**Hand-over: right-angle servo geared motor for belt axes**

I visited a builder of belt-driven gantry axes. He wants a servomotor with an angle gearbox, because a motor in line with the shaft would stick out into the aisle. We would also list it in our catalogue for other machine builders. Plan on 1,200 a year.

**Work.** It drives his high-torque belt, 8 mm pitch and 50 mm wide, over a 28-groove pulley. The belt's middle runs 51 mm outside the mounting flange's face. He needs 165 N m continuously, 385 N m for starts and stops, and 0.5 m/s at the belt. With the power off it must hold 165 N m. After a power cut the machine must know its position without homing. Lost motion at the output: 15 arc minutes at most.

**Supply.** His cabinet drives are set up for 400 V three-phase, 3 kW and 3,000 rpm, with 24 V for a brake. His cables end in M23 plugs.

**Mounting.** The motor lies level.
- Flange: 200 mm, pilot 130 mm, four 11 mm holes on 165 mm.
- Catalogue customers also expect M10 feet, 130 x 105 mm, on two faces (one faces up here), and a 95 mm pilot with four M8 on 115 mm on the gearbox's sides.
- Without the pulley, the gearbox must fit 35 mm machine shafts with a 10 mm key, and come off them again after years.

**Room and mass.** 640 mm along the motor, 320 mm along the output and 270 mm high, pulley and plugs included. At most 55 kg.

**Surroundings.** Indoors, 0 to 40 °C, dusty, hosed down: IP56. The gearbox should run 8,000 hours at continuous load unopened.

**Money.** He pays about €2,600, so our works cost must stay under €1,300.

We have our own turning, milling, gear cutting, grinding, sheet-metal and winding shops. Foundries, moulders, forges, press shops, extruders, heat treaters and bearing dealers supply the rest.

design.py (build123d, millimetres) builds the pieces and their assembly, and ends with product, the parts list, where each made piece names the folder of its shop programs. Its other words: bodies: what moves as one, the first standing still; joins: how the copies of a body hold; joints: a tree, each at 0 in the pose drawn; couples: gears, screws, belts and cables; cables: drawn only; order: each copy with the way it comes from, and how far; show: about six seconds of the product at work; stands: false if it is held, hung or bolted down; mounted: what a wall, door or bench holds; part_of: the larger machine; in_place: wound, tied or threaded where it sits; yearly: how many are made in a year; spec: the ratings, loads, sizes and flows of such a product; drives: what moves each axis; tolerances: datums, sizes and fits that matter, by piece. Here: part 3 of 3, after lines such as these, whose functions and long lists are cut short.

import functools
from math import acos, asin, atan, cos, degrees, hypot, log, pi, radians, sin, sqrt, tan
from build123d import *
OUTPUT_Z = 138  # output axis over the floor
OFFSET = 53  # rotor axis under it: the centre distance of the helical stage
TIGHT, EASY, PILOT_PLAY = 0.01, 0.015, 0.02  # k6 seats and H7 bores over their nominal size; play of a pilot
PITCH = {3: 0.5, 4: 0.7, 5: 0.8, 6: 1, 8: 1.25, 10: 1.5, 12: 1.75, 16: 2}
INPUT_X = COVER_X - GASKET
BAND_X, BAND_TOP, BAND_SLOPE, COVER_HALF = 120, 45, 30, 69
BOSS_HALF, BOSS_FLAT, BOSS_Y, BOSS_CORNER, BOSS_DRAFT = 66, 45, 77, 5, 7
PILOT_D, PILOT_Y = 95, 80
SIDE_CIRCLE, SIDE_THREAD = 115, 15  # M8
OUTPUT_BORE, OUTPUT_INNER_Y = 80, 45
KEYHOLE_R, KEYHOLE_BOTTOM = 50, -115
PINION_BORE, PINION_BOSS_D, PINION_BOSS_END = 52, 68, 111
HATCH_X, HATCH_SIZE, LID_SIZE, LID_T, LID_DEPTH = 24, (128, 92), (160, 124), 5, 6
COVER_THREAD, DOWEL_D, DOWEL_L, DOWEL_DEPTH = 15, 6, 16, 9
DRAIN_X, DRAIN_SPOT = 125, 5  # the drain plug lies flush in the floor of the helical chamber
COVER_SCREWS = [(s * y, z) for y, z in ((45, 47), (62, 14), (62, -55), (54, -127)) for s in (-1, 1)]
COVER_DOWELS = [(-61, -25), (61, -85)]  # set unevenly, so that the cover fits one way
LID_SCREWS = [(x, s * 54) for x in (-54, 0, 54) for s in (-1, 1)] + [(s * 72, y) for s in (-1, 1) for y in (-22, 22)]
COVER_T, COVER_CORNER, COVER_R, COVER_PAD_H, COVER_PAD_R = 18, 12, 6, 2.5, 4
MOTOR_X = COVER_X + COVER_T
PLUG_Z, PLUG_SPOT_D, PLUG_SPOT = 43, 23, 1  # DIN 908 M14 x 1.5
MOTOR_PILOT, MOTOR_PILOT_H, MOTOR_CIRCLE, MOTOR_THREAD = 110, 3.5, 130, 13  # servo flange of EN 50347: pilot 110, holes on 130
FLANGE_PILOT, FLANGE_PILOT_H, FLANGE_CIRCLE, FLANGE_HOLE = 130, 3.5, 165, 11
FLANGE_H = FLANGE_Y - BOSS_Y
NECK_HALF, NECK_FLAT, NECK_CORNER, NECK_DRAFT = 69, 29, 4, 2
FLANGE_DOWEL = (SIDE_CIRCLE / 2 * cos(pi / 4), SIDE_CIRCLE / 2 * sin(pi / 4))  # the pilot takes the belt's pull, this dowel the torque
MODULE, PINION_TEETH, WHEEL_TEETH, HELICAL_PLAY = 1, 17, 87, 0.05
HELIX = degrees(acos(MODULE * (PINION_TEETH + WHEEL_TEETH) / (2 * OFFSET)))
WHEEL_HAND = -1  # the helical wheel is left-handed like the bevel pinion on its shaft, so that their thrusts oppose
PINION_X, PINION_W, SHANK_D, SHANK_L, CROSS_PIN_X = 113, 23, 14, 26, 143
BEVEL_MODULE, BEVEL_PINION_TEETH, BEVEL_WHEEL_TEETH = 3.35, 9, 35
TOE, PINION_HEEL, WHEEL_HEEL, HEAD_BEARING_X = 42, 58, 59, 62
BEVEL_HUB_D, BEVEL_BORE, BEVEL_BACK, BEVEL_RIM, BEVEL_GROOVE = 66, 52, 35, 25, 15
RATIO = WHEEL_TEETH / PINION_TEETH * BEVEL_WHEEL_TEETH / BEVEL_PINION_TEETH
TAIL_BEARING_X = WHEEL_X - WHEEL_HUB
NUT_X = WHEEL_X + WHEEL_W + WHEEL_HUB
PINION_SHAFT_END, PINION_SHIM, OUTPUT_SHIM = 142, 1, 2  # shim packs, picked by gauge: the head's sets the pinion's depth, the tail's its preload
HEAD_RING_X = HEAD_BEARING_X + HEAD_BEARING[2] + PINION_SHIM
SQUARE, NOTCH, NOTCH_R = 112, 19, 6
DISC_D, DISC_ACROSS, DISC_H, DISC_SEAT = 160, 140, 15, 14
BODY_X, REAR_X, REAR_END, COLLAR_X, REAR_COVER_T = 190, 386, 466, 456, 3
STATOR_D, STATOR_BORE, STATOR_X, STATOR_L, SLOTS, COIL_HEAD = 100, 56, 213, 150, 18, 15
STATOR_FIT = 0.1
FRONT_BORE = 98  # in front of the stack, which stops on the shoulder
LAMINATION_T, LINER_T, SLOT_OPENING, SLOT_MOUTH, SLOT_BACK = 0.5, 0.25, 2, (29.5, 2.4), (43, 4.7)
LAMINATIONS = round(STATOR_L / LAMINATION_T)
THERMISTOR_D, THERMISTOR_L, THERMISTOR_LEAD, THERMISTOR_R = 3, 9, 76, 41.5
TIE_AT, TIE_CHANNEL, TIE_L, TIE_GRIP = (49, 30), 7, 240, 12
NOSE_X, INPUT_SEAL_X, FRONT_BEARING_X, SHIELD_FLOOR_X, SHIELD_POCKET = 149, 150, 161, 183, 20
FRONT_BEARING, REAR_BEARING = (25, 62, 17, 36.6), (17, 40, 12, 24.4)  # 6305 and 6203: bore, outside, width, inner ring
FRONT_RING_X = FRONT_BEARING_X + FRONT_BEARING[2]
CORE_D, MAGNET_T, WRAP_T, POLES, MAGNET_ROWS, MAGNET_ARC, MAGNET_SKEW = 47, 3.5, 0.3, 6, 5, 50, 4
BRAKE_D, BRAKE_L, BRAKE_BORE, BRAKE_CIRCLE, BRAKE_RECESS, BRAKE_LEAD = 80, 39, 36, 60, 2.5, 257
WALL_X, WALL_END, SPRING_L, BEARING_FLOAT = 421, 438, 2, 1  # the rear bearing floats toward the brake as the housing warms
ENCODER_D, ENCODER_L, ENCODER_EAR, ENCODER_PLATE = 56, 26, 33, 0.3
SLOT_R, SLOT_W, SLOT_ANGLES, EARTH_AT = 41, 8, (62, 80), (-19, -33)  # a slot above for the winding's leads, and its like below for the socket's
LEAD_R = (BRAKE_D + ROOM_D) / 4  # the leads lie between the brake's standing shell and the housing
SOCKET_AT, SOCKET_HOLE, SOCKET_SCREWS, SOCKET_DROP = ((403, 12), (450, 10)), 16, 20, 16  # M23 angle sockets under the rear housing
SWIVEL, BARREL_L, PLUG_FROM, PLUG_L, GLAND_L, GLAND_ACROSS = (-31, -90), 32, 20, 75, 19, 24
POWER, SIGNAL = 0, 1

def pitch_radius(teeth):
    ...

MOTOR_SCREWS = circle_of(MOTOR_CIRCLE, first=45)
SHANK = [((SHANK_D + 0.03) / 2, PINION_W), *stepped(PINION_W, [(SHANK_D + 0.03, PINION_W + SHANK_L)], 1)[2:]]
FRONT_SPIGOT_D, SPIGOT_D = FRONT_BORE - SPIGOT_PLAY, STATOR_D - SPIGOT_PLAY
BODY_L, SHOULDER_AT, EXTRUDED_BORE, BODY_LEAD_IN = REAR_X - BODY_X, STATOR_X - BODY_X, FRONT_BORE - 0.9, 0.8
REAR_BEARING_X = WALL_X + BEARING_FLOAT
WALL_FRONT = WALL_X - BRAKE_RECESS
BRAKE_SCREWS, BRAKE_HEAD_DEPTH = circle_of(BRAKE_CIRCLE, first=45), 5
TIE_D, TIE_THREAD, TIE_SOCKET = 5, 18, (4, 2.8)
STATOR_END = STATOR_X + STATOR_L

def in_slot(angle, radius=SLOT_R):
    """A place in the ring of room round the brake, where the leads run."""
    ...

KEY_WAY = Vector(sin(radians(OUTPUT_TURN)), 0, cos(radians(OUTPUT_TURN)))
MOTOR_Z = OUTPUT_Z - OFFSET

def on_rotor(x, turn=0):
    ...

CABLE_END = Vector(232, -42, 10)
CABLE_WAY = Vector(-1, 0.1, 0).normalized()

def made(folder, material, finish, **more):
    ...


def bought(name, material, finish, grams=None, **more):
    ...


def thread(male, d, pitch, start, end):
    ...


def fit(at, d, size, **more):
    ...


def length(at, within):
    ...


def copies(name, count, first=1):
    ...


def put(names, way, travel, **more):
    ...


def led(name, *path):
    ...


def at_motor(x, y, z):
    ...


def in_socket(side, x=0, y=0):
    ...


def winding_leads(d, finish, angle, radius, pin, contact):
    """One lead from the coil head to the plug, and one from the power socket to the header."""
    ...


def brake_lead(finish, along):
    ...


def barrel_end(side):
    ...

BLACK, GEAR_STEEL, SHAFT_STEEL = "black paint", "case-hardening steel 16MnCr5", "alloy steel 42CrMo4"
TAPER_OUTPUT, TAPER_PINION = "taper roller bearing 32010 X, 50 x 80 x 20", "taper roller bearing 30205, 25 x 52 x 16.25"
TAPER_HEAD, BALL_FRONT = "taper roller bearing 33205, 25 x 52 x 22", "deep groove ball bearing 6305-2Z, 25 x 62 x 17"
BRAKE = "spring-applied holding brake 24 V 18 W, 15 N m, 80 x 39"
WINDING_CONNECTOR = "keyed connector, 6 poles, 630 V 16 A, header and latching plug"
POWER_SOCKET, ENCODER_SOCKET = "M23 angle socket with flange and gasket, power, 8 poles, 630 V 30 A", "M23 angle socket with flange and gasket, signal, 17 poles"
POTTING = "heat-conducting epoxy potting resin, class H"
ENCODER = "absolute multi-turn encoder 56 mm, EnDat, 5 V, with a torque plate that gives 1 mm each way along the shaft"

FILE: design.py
FRONT, REAR, UP, DOWN, NEAR, FAR = (-1, 0, 0), (1, 0, 0), (0, 0, 1), (0, 0, -1), (0, -1, 0), (0, 1, 0)
ROTOR_X_DIR = Plane(on_rotor(0)).x_dir
MAGNETS = copies("Rotor magnet", POLES * MAGNET_ROWS)
STACK = copies("Stator lamination", LAMINATIONS)
MOTOR_TORQUE, MOTOR_RPM, PEAK_TORQUE = 9.6, 3000, 385
WINDING_END = STATOR_END + COIL_HEAD

product = {
    "name": "Servo geared motor with right-angle helical bevel gearbox",
    "yearly": 1200,
    "pieces": {
        "Gear housing": made("gear_housing", "cast iron", BLACK, threads=[thread(False, 14, 1.5, (DRAIN_X, 0, DRAIN_SPOT - OUTPUT_Z), (DRAIN_X, 0, KEYHOLE_BOTTOM))]),
        "Input cover": made("input_cover", "cast iron", BLACK, threads=[thread(False, 14, 1.5, (0, PLUG_Z, COVER_T - PLUG_SPOT), (0, PLUG_Z, 0))]),
        "Input gasket": made("input_gasket", "card", "black plastic"),
        "Assembly cover": made("assembly_cover", "mild steel S235", BLACK),
        "Assembly cover gasket": made("assembly_cover_gasket", "card", "black plastic"),
        "Output flange": made("output_flange", "cast iron", BLACK),
        "Hollow shaft": made("hollow_shaft", "steel C45", "steel"),
        "Bevel wheel": made("bevel_wheel", GEAR_STEEL, "steel"),
        "Wheel spacer": made("wheel_spacer", "steel C45", "steel"),
        "Bevel pinion shaft": made("bevel_pinion_shaft", GEAR_STEEL, "steel", threads=[thread(True, 20, 1, (0, 0, PINION_SHAFT_END), (0, 0, NUT_X - 0.5))]),
        "Bearing spacer": made("bearing_spacer", "steel C45", "steel"),
        "Helical wheel": made("helical_wheel", GEAR_STEEL, "steel"),
        "Motor pinion": made("motor_pinion", GEAR_STEEL, "steel"),
        "Push-off disc": made("push_off_disc", "steel C45", "blackened steel"),
        "Stub shaft": made("stub_shaft", SHAFT_STEEL, "steel"),
        "Timing pulley": made("timing_pulley", "steel C45", "steel", set=True),
        "Pulley rim": made("pulley_rim", "steel DC01", "steel"),
        "Front shield": made("front_shield", "aluminium A356", BLACK),
        "Motor body": made("motor_body", "aluminium 6063-T6", BLACK),
        "Rear housing": made("rear_housing", "aluminium A356", BLACK),
        "Rear cover": made("rear_cover", "aluminium 5052-H32", BLACK),
        "Tie screw": made("tie_screw", "bolt steel 23MnB4", "blackened steel", threads=[thread(True, TIE_D, PITCH[TIE_D], (0, 0, -TIE_L), (0, 0, TIE_THREAD - TIE_L))]),
        "Rotor shaft": made("rotor_shaft", SHAFT_STEEL, "steel"),
        "Balancing ring": made("balancing_ring", "aluminium 7075-T6", "aluminium"),
        "Stator lamination": made("stator_lamination", "electrical steel M400-50A", "dark grey steel"),
        "Stator winding": bought("enamelled copper wire, class F, wound three-phase in star for 400 V 6.7 A 3 kW 12 N m, impregnated", "copper", "copper", 1500),
        "Slot insulation": bought("slot insulation set, 18 liners of aramid paper 0.25 and end disc", "aramid paper", "#e8e0c4 plastic", 26),
        "Front potting": bought(POTTING, "epoxy resin", "black plastic", 40),
        "Rear potting": bought(POTTING, "epoxy resin", "black plastic", 48),
        "Winding header": bought(WINDING_CONNECTOR, "PA6", "white plastic", 7),
        "Winding plug": bought(WINDING_CONNECTOR, "PA6", "white plastic", 6),
        "Winding thermistor": bought("PTC thermal protector DIN 44081, 145 C", "ceramic", "blue plastic", 0.2),
        "Rotor magnet": bought("NdFeB arc magnet N42UH 54 x 47 x 30, 50 degrees", "neodymium", "nickel", 17),
        "Rotor wrap": bought("glass-fibre banding tape 0.3", "glass fibre", "#c8b45a plastic", 15),
        "Brake body": bought(BRAKE, "steel", "blackened steel", 950, threads=[thread(False, 4, 0.7, (x, y, 0), (x, y, -10)) for x, y in BRAKE_SCREWS]),
        "Brake disc": bought(BRAKE, "steel", "dark grey steel", 70),
        "Brake hub": bought("hexagon hub 30 x 14, bore 20 with keyway, as sold with the holding brake", "steel", "steel", 48),
        "Encoder body": bought(ENCODER, "aluminium", "aluminium", 190),
        "Encoder hub": bought(ENCODER, "stainless steel", "steel", 45),
        "Output bearing cone": bought(TAPER_OUTPUT, "bearing steel", "steel", 250),
        "Output bearing cup": bought(TAPER_OUTPUT, "bearing steel", "steel", 120),
        "Head bearing cone": bought(TAPER_HEAD, "bearing steel", "steel", 145),
        "Head bearing cup": bought(TAPER_HEAD, "bearing steel", "steel", 75),
        "Pinion bearing cone": bought(TAPER_PINION, "bearing steel", "steel", 100),
        "Pinion bearing cup": bought(TAPER_PINION, "bearing steel", "steel", 50),
        # The motor's bearings are shielded and greased for life; each is drawn as two rings
        "Front bearing inner ring": bought(BALL_FRONT, "bearing steel", "steel", 60),
        "Front bearing outer ring": bought(BALL_FRONT, "bearing steel", "steel", 170),
        "Rear bearing inner ring": {"bought": "BEARING 6203"},
        "Rear bearing outer ring": {"bought": "BEARING 6203"},
        "Wave spring": bought("wave spring washer 33 x 39.5, free height 3.5, fitted 2", "spring steel", "blackened steel", 3, flexible=True),  # drawn as the ring that it fills
        "Output shim": bought("shim pack for outer rings, 72 x 80 x 2", "steel", "steel"),
        "Pinion shim": bought("shim pack for outer rings, 44 x 52 x 1", "steel", "steel"),
        "Output retaining ring": bought("circlip DIN 472 80 x 2.5", "spring steel", "blackened steel", flexible=True),
        "Bearing retaining ring": bought("circlip DIN 472 52 x 2", "spring steel", "blackened steel", flexible=True),
        "Front retaining ring": bought("circlip DIN 472 62 x 2", "spring steel", "blackened steel", flexible=True),
        "Hollow shaft retaining ring": bought("circlip DIN 472 35 x 1.5", "spring steel", "blackened steel", flexible=True),
        "Rotor retaining ring": bought("circlip DIN 471 25 x 1.2", "spring steel", "blackened steel", flexible=True),
        "Brake retaining ring": bought("circlip DIN 471 20 x 1.2", "spring steel", "blackened steel", flexible=True),
        "Output seal": bought("radial shaft seal DIN 3760 50 x 80 x 8 FKM", "rubber FKM", "#6b4a38 rubber", 45),
        "Input seal": bought("radial shaft seal 24 x 40 x 7 FKM, pressure type BABSL, 2 bar at 3000 rpm", "rubber FKM", "#6b4a38 rubber", 11),
        "Closing cap": bought("bore sealing cap 55 x 6.5 NBR", "rubber NBR", "black rubber", 20),  # a steel cup under 1 of rubber, which its 0.35 oversize squeezes by 17 %; drawn as one
        "Nose O-ring": {"bought": "ORING 51x2", "material": "rubber NBR"},
        "Front O-ring": {"bought": "ORING 95x2", "material": "rubber NBR"},
        "Housing O-ring": {"bought": "ORING 97x2", "material": "rubber NBR"},
        "Oil plug": bought("screw plug DIN 908 M14 x 1.5", "steel", "blackened steel", threads=[thread(True, 14, 1.5, (0, 0, 0), (0, 0, -12))]),
        "Plug sealing ring": bought("sealing washer DIN 7603 14 x 20 x 1.5", "copper", BLACK),
        "Foot hole cap": bought("push-in cap for M10", "LDPE", "light grey plastic"),
        "Side hole cap": bought("push-in cap for M8", "LDPE", "grey plastic"),
        "Bore cap": bought("push-in cap 35", "LDPE", "light grey plastic"),
        "Bevel wheel key": bought("parallel key DIN 6885-3 A 14 x 6 x 32", "steel", "steel"),
        "Helical wheel key": bought("parallel key DIN 6885 A 6 x 6 x 16", "steel", "steel"),
        "Stub shaft key": bought("parallel key DIN 6885 A 10 x 8 x 70", "steel", "steel"),
        "Pulley key": bought("parallel key DIN 6885 A 8 x 7 x 45", "steel", "steel"),
        "Brake key": bought("parallel key DIN 6885 A 6 x 6 x 12", "steel", "steel"),
        "Slotted nut": bought("slotted nut DIN 981 KM4, M20 x 1, thread lock", "steel", "steel", threads=[thread(False, 20, 1, (0, 0, 0), (0, 0, 6))]),
        "Taper bush": bought("taper lock bush 1215, steel, bore 30, 405 N m", "steel", "steel"),
        "Bush screw": {"bought": "ISO4026 M10x16", "finish": "blackened steel"},
        "Cover dowel": {"bought": "ISO2338 6x16"},
        "Flange dowel": {"bought": "ISO2338 6x16"},
        "Stator pin": {"bought": "ISO2338 4x6", "finish": BLACK},
        "Disc pin": {"bought": "ISO2338 4x8"},
        "Pinion cross pin": bought("spring pin ISO 8752 5 x 20", "spring steel", "blackened steel"),  # a slit tube, drawn solid
        "Input cover screw": {"bought": "ISO4762 M6x25", "finish": BLACK},
        "Assembly cover screw": {"bought": "ISO10642 M6x16", "finish": BLACK},
        "Flange screw": {"bought": "ISO4762 M8x25", "finish": BLACK},
        "Motor screw": {"bought": "ISO4762 M8x25", "finish": BLACK},
        "Central screw": bought("low head socket screw DIN 7984 M12 x 35, thread lock", "steel", "zinc steel", threads=[thread(True, 12, 1.75, (0, 0, 0), (0, 0, -35))]),
        "Central washer": {"bought": "ISO7089 M12"},
        "Rear cover screw": {"bought": "ISO7380 M4x12", "finish": BLACK},
        # The screws of brake and encoder go in with thread locker, which is not drawn
        "Brake screw": {"bought": "ISO4762 M4x20"},
        "Encoder central screw": {"bought": "ISO4762 M4x12"},
        "Encoder screw": {"bought": "ISO4762 M3x6"},
        "Earth screw": {"bought": "ISO4762 M4x8"},
        "Earth lug": bought("ring terminal M4 for 1.5 mm2", "copper", "tin"),  # drawn without its crimp barrel
        "Earth lock washer": bought("serrated lock washer DIN 6798 A 4.3", "spring steel", "zinc steel"),
        "Socket screw": {"bought": "ISO10642 M3x8"},
        "Header screw": {"bought": "ISO10642 M3x8"},
        "Power socket base": bought(POWER_SOCKET, "zinc", "dark grey steel", 18),
        "Encoder socket base": bought(ENCODER_SOCKET, "zinc", "dark grey steel", 18),
        "Power socket": bought(POWER_SOCKET, "zinc", "dark grey steel", 65, threads=[thread(True, 23, 1, (PLUG_FROM, 0, SOCKET_DROP), (BARREL_L, 0, SOCKET_DROP))]),
        "Encoder socket": bought(ENCODER_SOCKET, "zinc", "dark grey steel", 60, threads=[thread(True, 23, 1, (PLUG_FROM, 0, SOCKET_DROP), (BARREL_L, 0, SOCKET_DROP))]),
        "Power plug": bought("M23 cable plug, power, 8 poles, 630 V 30 A", "zinc", "dark grey steel", 110, threads=[thread(False, 23, 1, (0, 0, 0), (0, 0, BARREL_L - PLUG_FROM))]),
        "Socket cap": bought("M23 protective screw cap", "PA6", "black plastic", threads=[thread(False, 23, 1, (0, 0, -1.5), (0, 0, PLUG_FROM - BARREL_L - 1.5))]),
        "Cable marker sleeve": bought("cable marker sleeve 12 x 42", "PVC", "white plastic", 4),
        "Nameplate": bought("self-adhesive nameplate 60 x 30", "aluminium", "aluminium"),
    },
    "bodies": {
        "frame": ["Gear housing-1"],
        "output": ["Hollow shaft-1", "Bevel wheel-1", "Bevel wheel key-1", "Wheel spacer-1", *copies("Output bearing cone", 2), "Stub shaft-1", "Stub shaft key-1", *copies("Hollow shaft retaining ring", 2),
                   "Push-off disc-1", "Disc pin-1", "Central washer-1", "Central screw-1", "Bore cap-1", "Timing pulley-1", *copies("Pulley rim", 2), "Taper bush-1", "Pulley key-1", *copies("Bush screw", 2)],
        "pinion shaft": ["Bevel pinion shaft-1", "Head bearing cone-1", "Pinion bearing cone-1", "Bearing spacer-1", "Helical wheel-1", "Helical wheel key-1", "Slotted nut-1"],
        "rotor": ["Rotor shaft-1", *MAGNETS, "Rotor wrap-1", *copies("Balancing ring", 2), "Motor pinion-1", "Pinion cross pin-1", "Rotor retaining ring-1", "Front bearing inner ring-1",
                  "Brake key-1", "Brake hub-1", "Brake disc-1", "Brake retaining ring-1", "Rear bearing inner ring-1", "Encoder hub-1", "Encoder central screw-1"],
    },
    "joins": [
        *[[name, "Gear housing-1", "press"] for name in (*copies("Cover dowel", 2), "Flange dowel-1", "Closing cap-1", *copies("Output seal", 2), *copies("Foot hole cap", 8), *copies("Side hole cap", 4))],
        *[[name, "Hollow shaft-1", "press"] for name in ("Bevel wheel-1", *copies("Output bearing cone", 2), "Bore cap-1")],
        *[[name, "Bevel pinion shaft-1", "press"] for name in ("Head bearing cone-1", "Pinion bearing cone-1", "Helical wheel-1")],
        ["Disc pin-1", "Push-off disc-1", "press"],
        *[[name, "Rotor shaft-1", "press"] for name in ("Motor pinion-1", "Pinion cross pin-1", *copies("Balancing ring", 2), "Front bearing inner ring-1", "Rear bearing inner ring-1")],
        *[[name, "Rotor shaft-1", "glue"] for name in MAGNETS],
        *[["Rotor wrap-1", name, "glue"] for name in MAGNETS],
        *[[name, "Motor body-1", "press"] for name in (*STACK, "Stator pin-1")],  # the body is warmed to go on
        *[[*pair, "glue"] for pair in zip(STACK[1:], STACK)],  # the strip's bonding varnish, baked under pressure
        *[[ring, name, "glue"] for ring, end in (("Front potting-1", STACK[0]), ("Rear potting-1", STACK[-1])) for name in (end, "Stator winding-1", "Motor body-1")],
        *[[*pair, "glue"] for pair in (("Slot insulation-1", STACK[-1]), ("Stator winding-1", "Slot insulation-1"), ("Winding thermistor-1", "Stator winding-1"))],  # the impregnating resin
        ["Input seal-1", "Front shield-1", "press"],
        *[[name, "Timing pulley-1", "stake"] for name in copies("Pulley rim", 2)],
        *[["Taper bush-1", name, "press"] for name in ("Stub shaft-1", "Timing pulley-1")],  # it goes on loose, and its two screws wedge the slit cone tight between them
        ["Nameplate-1", "Motor body-1", "glue"],
        ["Nameplate-2", "Gear housing-1", "glue"],
    ],
    "joints": [
        {"name": "output", "type": "hinge", "on": "frame", "moves": "output", "at": [0, 0, OUTPUT_Z], "axis": FAR},
        {"name": "pinion shaft", "type": "hinge", "on": "frame", "moves": "pinion shaft", "at": [HEAD_RING_X, 0, OUTPUT_Z], "axis": REAR},
        {"name": "rotor", "type": "hinge", "on": "frame", "moves": "rotor", "at": [STATOR_X, 0, MOTOR_Z], "axis": REAR},
    ],

    "couples": [
        {"follows": "pinion shaft", "drive": "output", "ratio": BEVEL_WHEEL_TEETH / BEVEL_PINION_TEETH, "between": ["Bevel pinion shaft-1", "Bevel wheel-1"]},
        {"follows": "rotor", "drive": "pinion shaft", "ratio": -WHEEL_TEETH / PINION_TEETH, "between": ["Motor pinion-1", "Helical wheel-1"]},
    ],
    # The gears give 19.9 : 1 at 97 %; the servo drive limits the peak to what the gearbox bears
    "drives": [{"joint": "output", "by": ["Stator winding-1", "Rotor shaft-1"], "rated": int(0.97 * MOTOR_TORQUE * RATIO), "peak": PEAK_TORQUE, "speed": int(6 * MOTOR_RPM / RATIO), "brake": True}],
    # Supply, all from the servo drive in its cabinet:
    #   400 V three-phase, 6.7 A rated and 13.8 A peak: orange cable, power plug and socket (30 A), leads U, V, W of 1.5 mm2 over the winding connector (16 A) to the winding; earth to its own screw
    #   24 V 0.75 A from the drive's brake output: a pair in the orange cable, on to the brake coil
    #   PTC thermistor in the winding: over the winding connector and a second pair in the orange cable, to the drive's temperature input
    #   5 V 0.2 A and data: the drive's feedback cable, to the encoder socket (unplugged and capped here), and on to the encoder
    #   The machine's stop button acts on the drive's safe-torque-off input, which also drops the brake supply
    "cables": [
        *winding_leads(2.4, "black plastic", SLOT_ANGLES[0] + 1, LEAD_R, (2.5, 9), (-3, 4.5)),
        *winding_leads(2.4, "brown plastic", SLOT_ANGLES[0] + 5, LEAD_R, (2.5, 14), (-2.5, 2)),
        *winding_leads(2.4, "grey plastic", SLOT_ANGLES[0] + 9, LEAD_R, (2.5, 19), (-2, -0.5)),
        *winding_leads(1.4, "white plastic", THERMISTOR_LEAD - 1, THERMISTOR_R, (-2.5, 9), (-5, -1)),
        *winding_leads(1.4, "white plastic", THERMISTOR_LEAD + 1, THERMISTOR_R, (-2.5, 14), (-5, -2.5)),
        brake_lead("red plastic", 0),
        brake_lead("blue plastic", 1.8),
        {"d": 2.4, "finish": "#8fb320 plastic", "through": [in_socket(POWER, -1.5, -3), *[["frame", at_motor(x, *in_slot(-SLOT_ANGLES[1] - 1, LEAD_R)), REAR] for x in (WALL_FRONT - 1, WALL_END)],
                                                            ["frame", at_motor(WALL_END + 9, -4, -41), [0, -1, 0.2]], ["frame", at_motor(WALL_END + 1, EARTH_AT[0] + 3, EARTH_AT[1] - 3), [-0.7, -0.5, 0.5]]]},
        {"d": 4.5, "finish": "black rubber", "through": [in_socket(SIGNAL), ["frame", at_motor(*SOCKET_AT[SIGNAL], 2 - ENCODER_D / 2), UP]]},
        {"d": 12, "finish": "orange rubber", "through": [barrel_end(POWER), ["frame", list(CABLE_END - CABLE_WAY * 44), list(CABLE_WAY)], ["frame", list(CABLE_END), list(CABLE_WAY)]]},
    ],
    "order": [
        put("Gear housing-1", UP, 250),
        put("Bearing retaining ring-1", REAR, 80),
        put("Bearing retaining ring-2", REAR, 60),
        put("Pinion shim-1", FRONT, 160),
        {"group": "pinion", "steps": [{"put": ["Bevel pinion shaft-1"]}, put(["Head bearing cone-1", "Head bearing cup-1"], REAR, 90)]},
        put("@pinion", FRONT, 230),
        put("Bearing spacer-1", REAR, 70),
        put("Pinion shim-2", REAR, 60),
        put(["Pinion bearing cone-1", "Pinion bearing cup-1"], REAR, 60),
        led("Helical wheel key-1", (0, -10, 0), (40, 0, 0)),
        put("Helical wheel-1", REAR, 40),
        put("Slotted nut-1", REAR, 20),
        # The wheel rests on a sleeve that stands in the open side's bearing bore, and the shaft is pressed through it cold
        led("Bevel wheel-1", (0, -8, 0), (0, 0, -60), (HATCH_X, 0, -18), (0, 0, -130)),
        {"group": "hollow shaft", "steps": [{"put": ["Hollow shaft-1"]}, put("Bevel wheel key-1", -KEY_WAY, 15), put("Hollow shaft retaining ring-1", NEAR, 50)]},
        put("@hollow shaft", FAR, 180),
        put("Wheel spacer-1", NEAR, 60),
        *[step for k, way in ((1, NEAR), (2, FAR)) for step in (put([f"Output bearing cone-{k}", f"Output bearing cup-{k}"], way, 50), put(f"Output shim-{k}", way, 30),
                                                                put(f"Output retaining ring-{k}", way, 30), put(f"Output seal-{k}", way, 20))],
        put("Closing cap-1", FRONT, 20),
        put("Assembly cover gasket-1", DOWN, 20),
        put("Assembly cover-1", DOWN, 20),
        put(copies("Assembly cover screw", len(LID_SCREWS)), DOWN, 25),
        put("Plug sealing ring-2", DOWN, 10),
        put("Oil plug-2", DOWN, 20),
        put(copies("Cover dowel", 2), REAR, 20),
        put("Input gasket-1", REAR, 20),
        put("Input cover-1", REAR, 30),
        put(copies("Input cover screw", len(COVER_SCREWS)), REAR, 40),
        put("Flange dowel-1", FAR, 20),
        put("Output flange-1", FAR, 20),
        put(copies("Flange screw", 4), FAR, 60),
        {"group": "motor", "steps": [
            {"put": ["Front shield-1"]},
            put(["Front bearing inner ring-1", "Front bearing outer ring-1"], REAR, 40),
            put("Front retaining ring-1", REAR, 30),
            {"group": "rotor", "steps": [
                {"put": ["Rotor shaft-1"]},
                put("Motor pinion-1", FRONT, 40),
                # The cross hole is drilled through shaft and soft shank together, once the shank is pressed home
                put("Pinion cross pin-1", ROTOR_X_DIR, 30),
                put("Balancing ring-1", FRONT, 110),
                *[put(MAGNETS[row * POLES:(row + 1) * POLES], REAR, 250) for row in range(MAGNET_ROWS)],
                put("Balancing ring-2", REAR, 100),
                {"put": ["Rotor wrap-1"], "in_place": "wound"}]},
            put("@rotor", REAR, 90),
            put("Rotor retaining ring-1", FRONT, 55),
            put("Input seal-1", FRONT, 50),
            put("Nose O-ring-1", FRONT, 50),
            put("Front O-ring-1", REAR, 280),
            {"group": "stator", "steps": [
                {"put": STACK[:1]},
                *[put(name, REAR, 2) for name in STACK[1:]],
                put("Slot insulation-1", REAR, 160),
                {"put": ["Stator winding-1"], "in_place": "wound"},
                put("Winding thermistor-1", REAR, 15),
                {"group": "body", "steps": [{"put": ["Motor body-1"]}, put("Stator pin-1", DOWN, 15)]},
                put("@body", FRONT, 200),
                {"put": ["Front potting-1"], "in_place": "poured"},
                {"put": ["Rear potting-1"], "in_place": "poured"}]},
            put("@stator", REAR, 280),
            led("Brake key-1", ROTOR_X_DIR * 10, (90, 0, 0)),
            put("Brake hub-1", REAR, 90),
            put("Brake retaining ring-1", REAR, 70),
            {"group": "rear", "steps": [
                {"put": ["Rear housing-1"]},
                put("Wave spring-1", FRONT, 70),
                put(["Rear bearing inner ring-1", "Rear bearing outer ring-1"], FRONT, 70),
                put(["Brake body-1", "Brake disc-1"], FRONT, 60),
                put(copies("Brake screw", 4), REAR, 70),
                put("Winding header-1", REAR, 40),
                put(copies("Header screw", 2), REAR, 45),
                put("Earth lug-1", REAR, 40),
                put("Earth lock washer-1", REAR, 40),
                put("Earth screw-1", REAR, 45),
                # Each socket comes as one unit, swivelled to free each screw, and is wired while the housing lies open on the bench: two steps
                put(["Power socket base-1", "Encoder socket base-1"], DOWN, 15),
                put(copies("Socket screw", 8), DOWN, 15),
                put(["Power socket-1", "Encoder socket-1"], DOWN, 15),
                put("Housing O-ring-1", FRONT, 20)]},
            # The winding's leads are drawn through the upper slot as the housing goes on; a tube through the wall presses on the bearing's inner ring
            put("@rear", REAR, 90),
            put(copies("Tie screw", 4), REAR, 300),
            put(["Encoder body-1", "Encoder hub-1"], REAR, 40),
            put("Encoder central screw-1", REAR, 30),
            put(copies("Encoder screw", 2), REAR, 45),
            led("Winding plug-1", (0, 0, 7), (35, 0, 0)),
            put("Nameplate-1", DOWN, 10),
            put("Housing O-ring-2", REAR, 10),
            put("Rear cover-1", REAR, 10),
            put(copies("Rear cover screw", 4), REAR, 20)]},
        put("@motor", REAR, 55, lead=-WHEEL_HAND * 2 * pi * pitch_radius(PINION_TEETH) / tan(radians(HELIX)), at=[MOTOR_X, 0, MOTOR_Z]),
        *[led(name, (30, 0, 0), (0, y / 2, z / 2)) for name, (y, z) in zip(copies("Motor screw", 4), MOTOR_SCREWS)],
        # 2.2 l of ISO VG 220 oil go in here by measure, for life (0.8 l for a unit with its feet down). It stands 13 under the output axis,
        # over the lower teeth of both wheels and the lowest rollers of all four taper bearings; it is not drawn
        put("Plug sealing ring-1", REAR, 10),
        put("Oil plug-1", REAR, 20),
        put(copies("Foot hole cap", 4), UP, 15),
        put([*copies("Foot hole cap", 4, 5), "Nameplate-2"], FRONT, 15),
        put(copies("Side hole cap", 4), NEAR, 15),
        {"group": "stub", "steps": [{"put": ["Stub shaft-1"]}, put(["Stub shaft key-1", "Pulley key-1"], KEY_WAY, 15)]},
        put("@stub", FAR, 180),
        {"group": "disc", "steps": [{"put": ["Push-off disc-1"]}, put("Disc pin-1", KEY_WAY, 10)]},
        put("@disc", NEAR, 45),
        put("Hollow shaft retaining ring-2", NEAR, 35),
        put("Central washer-1", NEAR, 40),
        put("Central screw-1", NEAR, 70),
        put("Bore cap-1", NEAR, 30),
        {"group": "pulley", "steps": [{"put": ["Timing pulley-1"]}, put("Pulley rim-1", NEAR, 10), put("Pulley rim-2", FAR, 10)]},
        put("@pulley", FAR, 80),
        put("Taper bush-1", FAR, 55),
        put(copies("Bush screw", 2), FAR, 30),
        put("Power plug-1", barrel_end(POWER)[2], 20),
        put("Socket cap-1", barrel_end(SIGNAL)[2], 20),
        put("Cable marker sleeve-1", CABLE_WAY, 10),
    ],
    "show": [{"move": {"output": 360}, "seconds": 2.5}, {"move": {"output": 180}, "seconds": 1.5}, {"move": {"output": -180}, "seconds": 2}],
    "stands": False,
    "part_of": "belt-driven machine axis",
    # The gear housing's pilot is milled here, which holds js7
    "tolerances": {
        "Gear housing": {"general": "ISO 2768-mK", "datums": [[0, BOSS_Y, BOSS_HALF - 2], [(OUTPUT_BORE + EASY) / 2, OUTPUT_INNER_Y + 10, 0], [INPUT_X, COVER_HALF - 5, -OFFSET]],
                         "features": [*[fit((0, way * (OUTPUT_INNER_Y + 10), 0), OUTPUT_BORE + EASY, "JS7", position=0.03) for way in (-1, 1)],
                                      *[fit((x, 0, 0), PINION_BORE + EASY, "JS7", position=0.03) for x in (HEAD_BEARING_X + 8, TAIL_BEARING_X - 8)], fit((0, PILOT_Y - 2, 0), PILOT_D, "js7"),
                                      *[fit((INPUT_X - 4, y, z), DOWEL_D - TIGHT, "JS7", position=0.03) for y, z in COVER_DOWELS],
                                      fit((FLANGE_DOWEL[0], BOSS_Y - 4, -FLANGE_DOWEL[1]), DOWEL_D - TIGHT, "JS7", position=0.03)]},
        "Output flange": {"datums": [[0, NECK_HALF - 2, 0], [0, 0, 5]],
                          "features": [fit((0, 0, 5), PILOT_D + PILOT_PLAY, "JS7"), fit((0, 0, FLANGE_H + 1), FLANGE_PILOT, "js6", position=0.04), fit((*FLANGE_DOWEL, 4), DOWEL_D + 0.02, "H7", position=0.03)]},
        "Input cover": {"datums": [[COVER_HALF - 5, -OFFSET, 0], [*COVER_DOWELS[0], 4], [*COVER_DOWELS[1], 4]], "features": [fit((0, -OFFSET, COVER_T - 2), MOTOR_PILOT + PILOT_PLAY, "JS7", position=0.03)]},
        "Front shield": {"datums": [[0, DISC_D / 2 - 10, MOTOR_X], [0, 0, MOTOR_X - 1]],
                         "features": [fit((0, 0, MOTOR_X - 1), MOTOR_PILOT, "js6"), fit((0, 0, FRONT_BEARING_X + 5), FRONT_BEARING[1] + EASY, "JS7", position=0.03),
                                      fit((0, 0, BODY_X + 1), FRONT_SPIGOT_D, "js7", position=0.03), length((FRONT_BEARING[1] / 2 - 3, 0, FRONT_BEARING_X), 0.05), length((SQUARE / 2 - 3, 0, BODY_X), 0.05)]},
        "Motor body": {"datums": [[SQUARE / 2 - 2, 20, 0], [0, 0, 10]],
                       "features": [fit((0, 0, 10), FRONT_BORE, "H7"), fit((0, 0, BODY_L / 2), STATOR_D, "JS7", position=0.03), length((SQUARE / 2 - 2, 20, BODY_L), 0.1)]},
        "Rear housing": {"datums": [[SQUARE / 2 - 3, 0, REAR_X], [SPIGOT_D / 2, 0, REAR_X - 1]],
                         "features": [fit((0, 0, REAR_X - 1), SPIGOT_D, "js7"), fit((0, 0, REAR_BEARING_X + 5), REAR_BEARING[1] + EASY, "JS7", position=0.03), length((BRAKE_CIRCLE / 2, 0, WALL_X), 0.05)]},
        "Rotor shaft": {"datums": [[FRONT_BEARING[0] / 2 + 1.5, 0, FRONT_RING_X], [(FRONT_BEARING[0] + TIGHT) / 2, 0, FRONT_BEARING_X + 5]], "features": [length((REAR_BEARING[0] / 2 + 0.5, 0, REAR_BEARING_X), 0.1)]},
        "Motor pinion": {"features": [fit((0, 0, PINION_W + SHANK_L / 2), 2 * SHANK[0][0], "js5")]},
        "Bevel wheel": {"datums": [[0, BEVEL_HUB_D / 2 - 3, BEVEL_BACK], [0, 0, BEVEL_BACK / 2]], "features": [fit((0, 0, BEVEL_BACK / 2), BEVEL_BORE, [-0.02, 0])]},
        "Stator lamination": {"features": [fit((0, 0, LAMINATION_T / 2), STATOR_D + STATOR_FIT, [-0.05, 0.05])]},
        "together": [["Motor pinion", "Rotor shaft"]],
    },
    "mounted": ["Output flange-1"],
    # The mass is an estimate: gearbox 30 kg, motor 15 kg, stub shaft and pulley 3 kg
    "spec": {"grams": 48000, "volts": 400, "watts": 3000, "ip": 56, "rpm": MOTOR_RPM, "mates": [["Output flange-1", f"PCD {FLANGE_CIRCLE}"], ["Gear housing-1", f"PCD {SIDE_CIRCLE}"]],
             "loads": [{"joint": "output", "newton_metres": PEAK_TORQUE}]},
}
